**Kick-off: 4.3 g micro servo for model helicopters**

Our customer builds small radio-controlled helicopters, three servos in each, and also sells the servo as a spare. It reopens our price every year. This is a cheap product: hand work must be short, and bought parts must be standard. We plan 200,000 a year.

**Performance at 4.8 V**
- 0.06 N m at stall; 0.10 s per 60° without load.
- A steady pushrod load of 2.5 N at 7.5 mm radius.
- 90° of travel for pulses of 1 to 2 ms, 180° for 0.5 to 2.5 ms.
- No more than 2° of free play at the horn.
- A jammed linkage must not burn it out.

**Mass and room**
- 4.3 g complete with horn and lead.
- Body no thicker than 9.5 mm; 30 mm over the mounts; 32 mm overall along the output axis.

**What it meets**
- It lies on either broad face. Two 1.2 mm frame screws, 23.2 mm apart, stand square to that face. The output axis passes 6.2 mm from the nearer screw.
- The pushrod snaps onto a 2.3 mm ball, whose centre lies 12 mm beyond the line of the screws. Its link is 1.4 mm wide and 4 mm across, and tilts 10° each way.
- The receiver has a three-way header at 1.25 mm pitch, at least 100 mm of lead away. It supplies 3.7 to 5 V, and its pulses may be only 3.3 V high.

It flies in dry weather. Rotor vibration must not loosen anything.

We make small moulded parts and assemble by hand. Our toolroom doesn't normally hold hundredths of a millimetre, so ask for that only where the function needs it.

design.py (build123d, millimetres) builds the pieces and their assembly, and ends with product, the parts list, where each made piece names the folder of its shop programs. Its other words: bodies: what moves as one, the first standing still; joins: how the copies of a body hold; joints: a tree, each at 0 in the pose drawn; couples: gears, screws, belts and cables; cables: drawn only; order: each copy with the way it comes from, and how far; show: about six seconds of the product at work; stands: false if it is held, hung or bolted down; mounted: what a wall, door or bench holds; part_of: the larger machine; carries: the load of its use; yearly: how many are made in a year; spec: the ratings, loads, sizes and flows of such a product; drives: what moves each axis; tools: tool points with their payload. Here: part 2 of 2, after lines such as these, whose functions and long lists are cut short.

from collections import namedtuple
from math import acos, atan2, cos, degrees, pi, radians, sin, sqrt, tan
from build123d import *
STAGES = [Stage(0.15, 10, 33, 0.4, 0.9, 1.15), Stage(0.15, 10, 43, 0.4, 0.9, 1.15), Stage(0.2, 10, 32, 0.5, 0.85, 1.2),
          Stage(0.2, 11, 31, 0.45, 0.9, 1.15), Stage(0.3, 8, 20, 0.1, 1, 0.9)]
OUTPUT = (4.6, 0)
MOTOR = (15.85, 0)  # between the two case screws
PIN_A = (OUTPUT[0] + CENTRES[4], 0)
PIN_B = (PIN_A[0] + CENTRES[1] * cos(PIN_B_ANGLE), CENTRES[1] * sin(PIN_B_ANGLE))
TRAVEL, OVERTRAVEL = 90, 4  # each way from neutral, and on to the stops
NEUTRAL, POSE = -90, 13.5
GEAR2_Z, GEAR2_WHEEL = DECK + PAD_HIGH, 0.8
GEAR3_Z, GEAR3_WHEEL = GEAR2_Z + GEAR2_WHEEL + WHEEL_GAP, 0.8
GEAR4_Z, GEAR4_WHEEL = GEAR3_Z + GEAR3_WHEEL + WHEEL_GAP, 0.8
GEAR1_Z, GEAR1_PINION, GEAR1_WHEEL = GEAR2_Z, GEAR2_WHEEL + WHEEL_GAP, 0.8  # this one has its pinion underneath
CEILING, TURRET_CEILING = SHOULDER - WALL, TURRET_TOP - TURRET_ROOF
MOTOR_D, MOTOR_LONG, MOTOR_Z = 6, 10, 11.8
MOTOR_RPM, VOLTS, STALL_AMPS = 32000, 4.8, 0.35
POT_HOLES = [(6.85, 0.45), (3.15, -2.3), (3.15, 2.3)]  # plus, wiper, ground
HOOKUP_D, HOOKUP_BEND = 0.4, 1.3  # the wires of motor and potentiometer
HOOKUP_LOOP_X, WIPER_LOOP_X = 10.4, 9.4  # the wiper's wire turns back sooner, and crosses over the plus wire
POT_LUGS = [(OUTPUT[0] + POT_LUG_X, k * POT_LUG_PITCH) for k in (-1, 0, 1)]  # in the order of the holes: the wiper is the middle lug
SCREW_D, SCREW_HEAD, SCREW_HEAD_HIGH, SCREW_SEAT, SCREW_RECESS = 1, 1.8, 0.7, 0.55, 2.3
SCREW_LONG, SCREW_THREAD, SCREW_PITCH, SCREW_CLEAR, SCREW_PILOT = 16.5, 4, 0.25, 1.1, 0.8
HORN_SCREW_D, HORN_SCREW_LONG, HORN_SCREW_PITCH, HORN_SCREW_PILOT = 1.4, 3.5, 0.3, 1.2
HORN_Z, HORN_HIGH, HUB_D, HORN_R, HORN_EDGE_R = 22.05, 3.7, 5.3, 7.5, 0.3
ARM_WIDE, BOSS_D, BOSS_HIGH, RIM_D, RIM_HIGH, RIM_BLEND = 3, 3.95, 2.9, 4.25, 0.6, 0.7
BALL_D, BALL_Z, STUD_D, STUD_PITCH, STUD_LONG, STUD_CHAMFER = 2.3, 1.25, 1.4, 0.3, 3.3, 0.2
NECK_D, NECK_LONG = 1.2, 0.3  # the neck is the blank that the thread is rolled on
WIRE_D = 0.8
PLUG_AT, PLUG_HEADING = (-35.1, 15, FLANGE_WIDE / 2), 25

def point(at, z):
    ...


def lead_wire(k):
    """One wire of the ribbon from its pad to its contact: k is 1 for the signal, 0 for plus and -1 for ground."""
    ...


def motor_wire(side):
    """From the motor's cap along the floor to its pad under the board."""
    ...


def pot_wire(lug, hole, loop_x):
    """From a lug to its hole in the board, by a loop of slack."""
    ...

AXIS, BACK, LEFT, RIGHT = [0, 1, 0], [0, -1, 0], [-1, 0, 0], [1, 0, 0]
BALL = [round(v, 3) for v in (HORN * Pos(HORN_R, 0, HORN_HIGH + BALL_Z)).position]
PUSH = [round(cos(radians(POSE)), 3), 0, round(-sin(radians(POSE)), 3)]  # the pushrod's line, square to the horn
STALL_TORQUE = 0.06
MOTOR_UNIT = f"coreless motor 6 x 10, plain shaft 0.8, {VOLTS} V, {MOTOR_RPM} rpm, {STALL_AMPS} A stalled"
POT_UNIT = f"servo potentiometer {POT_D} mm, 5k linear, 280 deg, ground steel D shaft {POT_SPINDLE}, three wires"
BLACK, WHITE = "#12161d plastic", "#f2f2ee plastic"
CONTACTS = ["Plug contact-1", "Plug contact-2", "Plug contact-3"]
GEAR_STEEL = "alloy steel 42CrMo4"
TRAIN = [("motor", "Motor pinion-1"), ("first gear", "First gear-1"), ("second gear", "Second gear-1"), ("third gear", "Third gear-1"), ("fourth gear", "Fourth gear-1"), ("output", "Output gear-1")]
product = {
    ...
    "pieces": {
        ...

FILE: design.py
        "Fourth gear": {"folder": "fourth_gear", "material": GEAR_STEEL, "finish": "blackened steel"},
        "Output gear": {"folder": "output_gear", "material": "PBT-GF30", "finish": WHITE},
        # nylon closes in behind the tap, and so locks the stud
        "Horn": {"folder": "horn", "material": "PA6", "finish": WHITE,
                 "threads": [{"male": False, "d": STUD_D, "pitch": STUD_PITCH, "from": [HORN_R, 0, HORN_HIGH], "to": [HORN_R, 0, HORN_HIGH - BOSS_HIGH]}]},
        "Ball stud": {"folder": "ball_stud", "material": "stainless steel 304", "finish": "stainless steel",
                      "threads": [{"male": True, "d": STUD_D, "pitch": STUD_PITCH, "from": [0, 0, -NECK_LONG], "to": [0, 0, -STUD_LONG]}]},
        "Control board": {"folder": "control_board", "material": "FR4", "finish": "green"},
        "Motor": {"bought": MOTOR_UNIT, "material": "steel, nickel plated", "finish": "nickel", "grams": 1.15},
        "Motor shaft": {"bought": MOTOR_UNIT, "material": "stainless steel", "finish": "steel", "grams": 0.05},
        "Potentiometer": {"bought": POT_UNIT, "material": "PBT", "finish": "black plastic", "grams": 0.24},
        "Potentiometer shaft": {"bought": POT_UNIT, "material": "hardened stainless steel 420", "finish": "steel", "grams": 0.11},
        "Main pin": {"bought": "hardened dowel pin DIN 6325, 1 m6 x 12", "material": "hardened steel", "finish": "steel", "grams": 0.07},
        "First gear pin": {"bought": "dowel pin ISO 2338, 0.6 m6 x 4, A1", "material": "stainless steel", "finish": "steel", "grams": 0.01},
        "Case screw": {"bought": "thread-forming screw for plastics 1 x 16.5, pan head, cross recess", "material": "steel, nickel plated", "finish": "nickel", "grams": 0.11,
                       "threads": [{"male": True, "d": SCREW_D, "pitch": -SCREW_PITCH, "from": [0, 0, SCREW_THREAD - SCREW_LONG], "to": [0, 0, -SCREW_LONG]}]},
        "Horn screw": {"bought": "thread-forming screw for plastics 1.4 x 3.5, pan head, cross recess", "material": "steel, nickel plated", "finish": "nickel", "grams": 0.06,
                       "threads": [{"male": True, "d": HORN_SCREW_D, "pitch": -HORN_SCREW_PITCH, "from": [0, 0, 0], "to": [0, 0, -HORN_SCREW_LONG]}]},
        "Plug housing": {"bought": "wire-to-board plug housing, 1.25 mm pitch, 3-way", "material": "PA66", "finish": WHITE, "grams": 0.045},
        "Plug contact": {"bought": "crimp contact for 1.25 mm plugs, 28 to 32 AWG, 1 A", "material": "phosphor bronze, tinned", "finish": "tin", "grams": 0.012},
    },
    "bodies": {
        "case": ["Middle case-1"],
        "output": ["Output gear-1", "Potentiometer shaft-1", "Horn-1", "Horn screw-1", "Ball stud-1"],
        "fourth gear": ["Fourth gear-1"],
        "third gear": ["Third gear-1"],
        "second gear": ["Second gear-1"],
        "first gear": ["First gear-1"],
        "motor": ["Motor shaft-1", "Motor pinion-1"],
    },
    "joins": [
        ["Motor-1", "Middle case-1", "press"],  # by its nose and on crush ribs; the bottom cover backs it
        ["Potentiometer-1", "Middle case-1", "press"],  # by its bush and on crush ribs
        ["Main pin-1", "Middle case-1", "press"],
        ["First gear pin-1", "Middle case-1", "press"],
        ["Gear cover-1", "Middle case-1", "press"],  # the pegs
        ["Bottom cover-1", "Middle case-1", "press"],  # the pegs
        ["Motor pinion-1", "Motor shaft-1", "press"],  # by its hub
        ["Output gear-1", "Potentiometer shaft-1", "press"],  # keyed by the flat
        *[[copy, "Plug housing-1", "snap"] for copy in CONTACTS],
    ],
    "joints": [
        # the controller keeps to this range; the lug meets the gear cover's stops OVERTRAVEL beyond each end
        {"name": "output", "type": "hinge", "on": "case", "moves": "output", "at": point(OUTPUT, TURRET_CEILING), "axis": AXIS, "range": [-TRAVEL - POSE, TRAVEL - POSE]},
        {"name": "fourth gear", "type": "hinge", "on": "case", "moves": "fourth gear", "at": point(PIN_A, GEAR4_Z), "axis": AXIS},
        {"name": "third gear", "type": "hinge", "on": "case", "moves": "third gear", "at": point(OUTPUT, GEAR3_Z), "axis": AXIS},
        {"name": "second gear", "type": "hinge", "on": "case", "moves": "second gear", "at": point(PIN_A, GEAR2_Z), "axis": AXIS},
        {"name": "first gear", "type": "hinge", "on": "case", "moves": "first gear", "at": point(PIN_B, GEAR1_Z), "axis": AXIS},
        {"name": "motor", "type": "hinge", "on": "case", "moves": "motor", "at": point(MOTOR, MOTOR_Z), "axis": AXIS},
    ],
    "couples": [
        {"follows": fast[0], "drive": slow[0], "ratio": -stage.wheel / stage.pinion, "between": [fast[1], slow[1]]}
        for stage, fast, slow in reversed(list(zip(STAGES, TRAIN, TRAIN[1:])))
    ],
    # 320:1 from 32,000 rpm is 0.10 s per 60 degrees without load; 0.42 mN m at stall and 85% a stage give 0.06 N m.
    # The motor takes 0.3 W at the rated torque and 1.7 W stalled. When the wiper has stood for a second under full drive, the controller
    # cuts the drive to a third, which still holds the rated torque and keeps the winding under 50 K of rise. It slows down before each end.
    "drives": [{"joint": "output", "by": ["Motor-1", "Motor shaft-1"], "rated": 0.02, "peak": STALL_TORQUE, "speed": 600, "brake": False}],
    "tools": [{"on": "Ball stud-1", "at": BALL, "payload_kg": 0.25}],
    # Supply: one rail, 3.7 to 5 V from the host by the red and black wires (J1), 60 mA running and 350 mA stalled.
    # Pulse: orange wire (J1), 3.3 to 5 V, through R1 to RA3 of the controller U1, which reads it as a TTL port pin by interrupt-on-change.
    # Motor: H-bridge Q1 to Q4 (1 A, a gate line each, with dead time), by the red and blue leads (M1).
    # Potentiometer (RV1): its outer lugs lie across the rail by the red and black wires; the wiper, on the middle lug and the white wire,
    # is filtered by C3 and goes to U1's converter.
    # There is no brake, fuse or stop button: U1 limits a stall, and the host cuts the pulse or the supply.
    # U1 is programmed through TP1, TP2 and the lead's pads while the board is in its panel; its program is left out
    "cables": [
        *[{"d": WIRE_D, "finish": colour, "through": lead_wire(k)} for k, colour in ((1, "#e08a28 plastic"), (0, "#b5201e plastic"), (-1, "#1c1614 plastic"))],
        *[{"d": HOOKUP_D, "finish": colour, "through": motor_wire(side)} for side, colour in ((-1, "red plastic"), (1, "blue plastic"))],
        *[{"d": HOOKUP_D, "finish": colour, "through": pot_wire(lug, hole, loop_x)}
          for lug, hole, loop_x, colour in zip(POT_LUGS, POT_HOLES, (HOOKUP_LOOP_X, WIPER_LOOP_X, HOOKUP_LOOP_X), ("red plastic", "white plastic", "black plastic"))],
    ],
    "order": [
        {"put": ["Middle case-1"]},
        {"put": ["Potentiometer-1", "Potentiometer shaft-1"], "from": BACK, "travel": 20},
        {"group": "drive", "steps": [{"put": ["Motor-1", "Motor shaft-1"]}, {"put": ["Motor pinion-1"], "from": AXIS, "travel": 5}]},
        {"put": ["@drive"], "from": BACK, "travel": 15},
        # The case now stands on an anvil that backs the potentiometer. Pins, spindle, teeth and journal get a PTFE grease.
        {"put": ["Main pin-1", "First gear pin-1"], "from": AXIS, "travel": 10},
        {"put": ["Second gear-1"], "from": AXIS, "travel": 10},
        {"put": ["First gear-1"], "from": AXIS, "travel": 10},
        {"put": ["Third gear-1"], "from": AXIS, "travel": 10},
        {"put": ["Fourth gear-1"], "from": AXIS, "travel": 10},
        {"put": ["Output gear-1"], "from": AXIS, "travel": 10},
        {"put": ["Gear cover-1"], "from": AXIS, "travel": 14},
        # With the servo turned over, the potentiometer's wires are soldered into the board, the board is laid on its four posts,
        # and the motor's wires and the lead are soldered, by their colours, to the pads on its open side.
        {"put": ["Control board-1"], "from": BACK, "travel": 6},
        {"put": ["Bottom cover-1"], "from": BACK, "travel": 12},
        {"put": ["Case screw-1", "Case screw-2"], "from": BACK, "travel": 20},
        {"group": "arm", "steps": [{"put": ["Horn-1"]}, {"put": ["Ball stud-1"], "from": AXIS, "travel": 6}]},
        {"put": ["@arm"], "from": AXIS, "travel": 6},
        {"put": ["Horn screw-1"], "from": AXIS, "travel": 8},
        {"put": ["Plug housing-1"], "from": [0, 0, 1], "travel": 10},
        {"put": CONTACTS, "from": [sin(radians(PLUG_HEADING)), -cos(radians(PLUG_HEADING)), 0], "travel": 5},
    ],
    "show": [
        {"move": {"output": -POSE}, "seconds": 0.5},
        {"move": {"output": 45 - POSE}, "seconds": 0.7},
        {"move": {"output": -45 - POSE}, "seconds": 1},
        {"move": {"output": TRAVEL - POSE}, "seconds": 1.3},
        {"move": {"output": -TRAVEL - POSE}, "seconds": 1.6},
        {"move": {"output": 0}, "seconds": 1},
    ],
    "carries": [{"on": ["Ball stud-1"], "newtons": 2.5, "way": PUSH}],
    "stands": False,
    "mounted": ["Middle case-1"],
    "part_of": "radio-controlled model helicopter",
    "spec": {"grams": 4.3, "volts": VOLTS, "loads": [{"joint": "output", "newton_metres": STALL_TORQUE}, {"on": "Ball stud-1", "newtons": 1000 * STALL_TORQUE / HORN_R, "way": PUSH, "at": BALL}]},
}
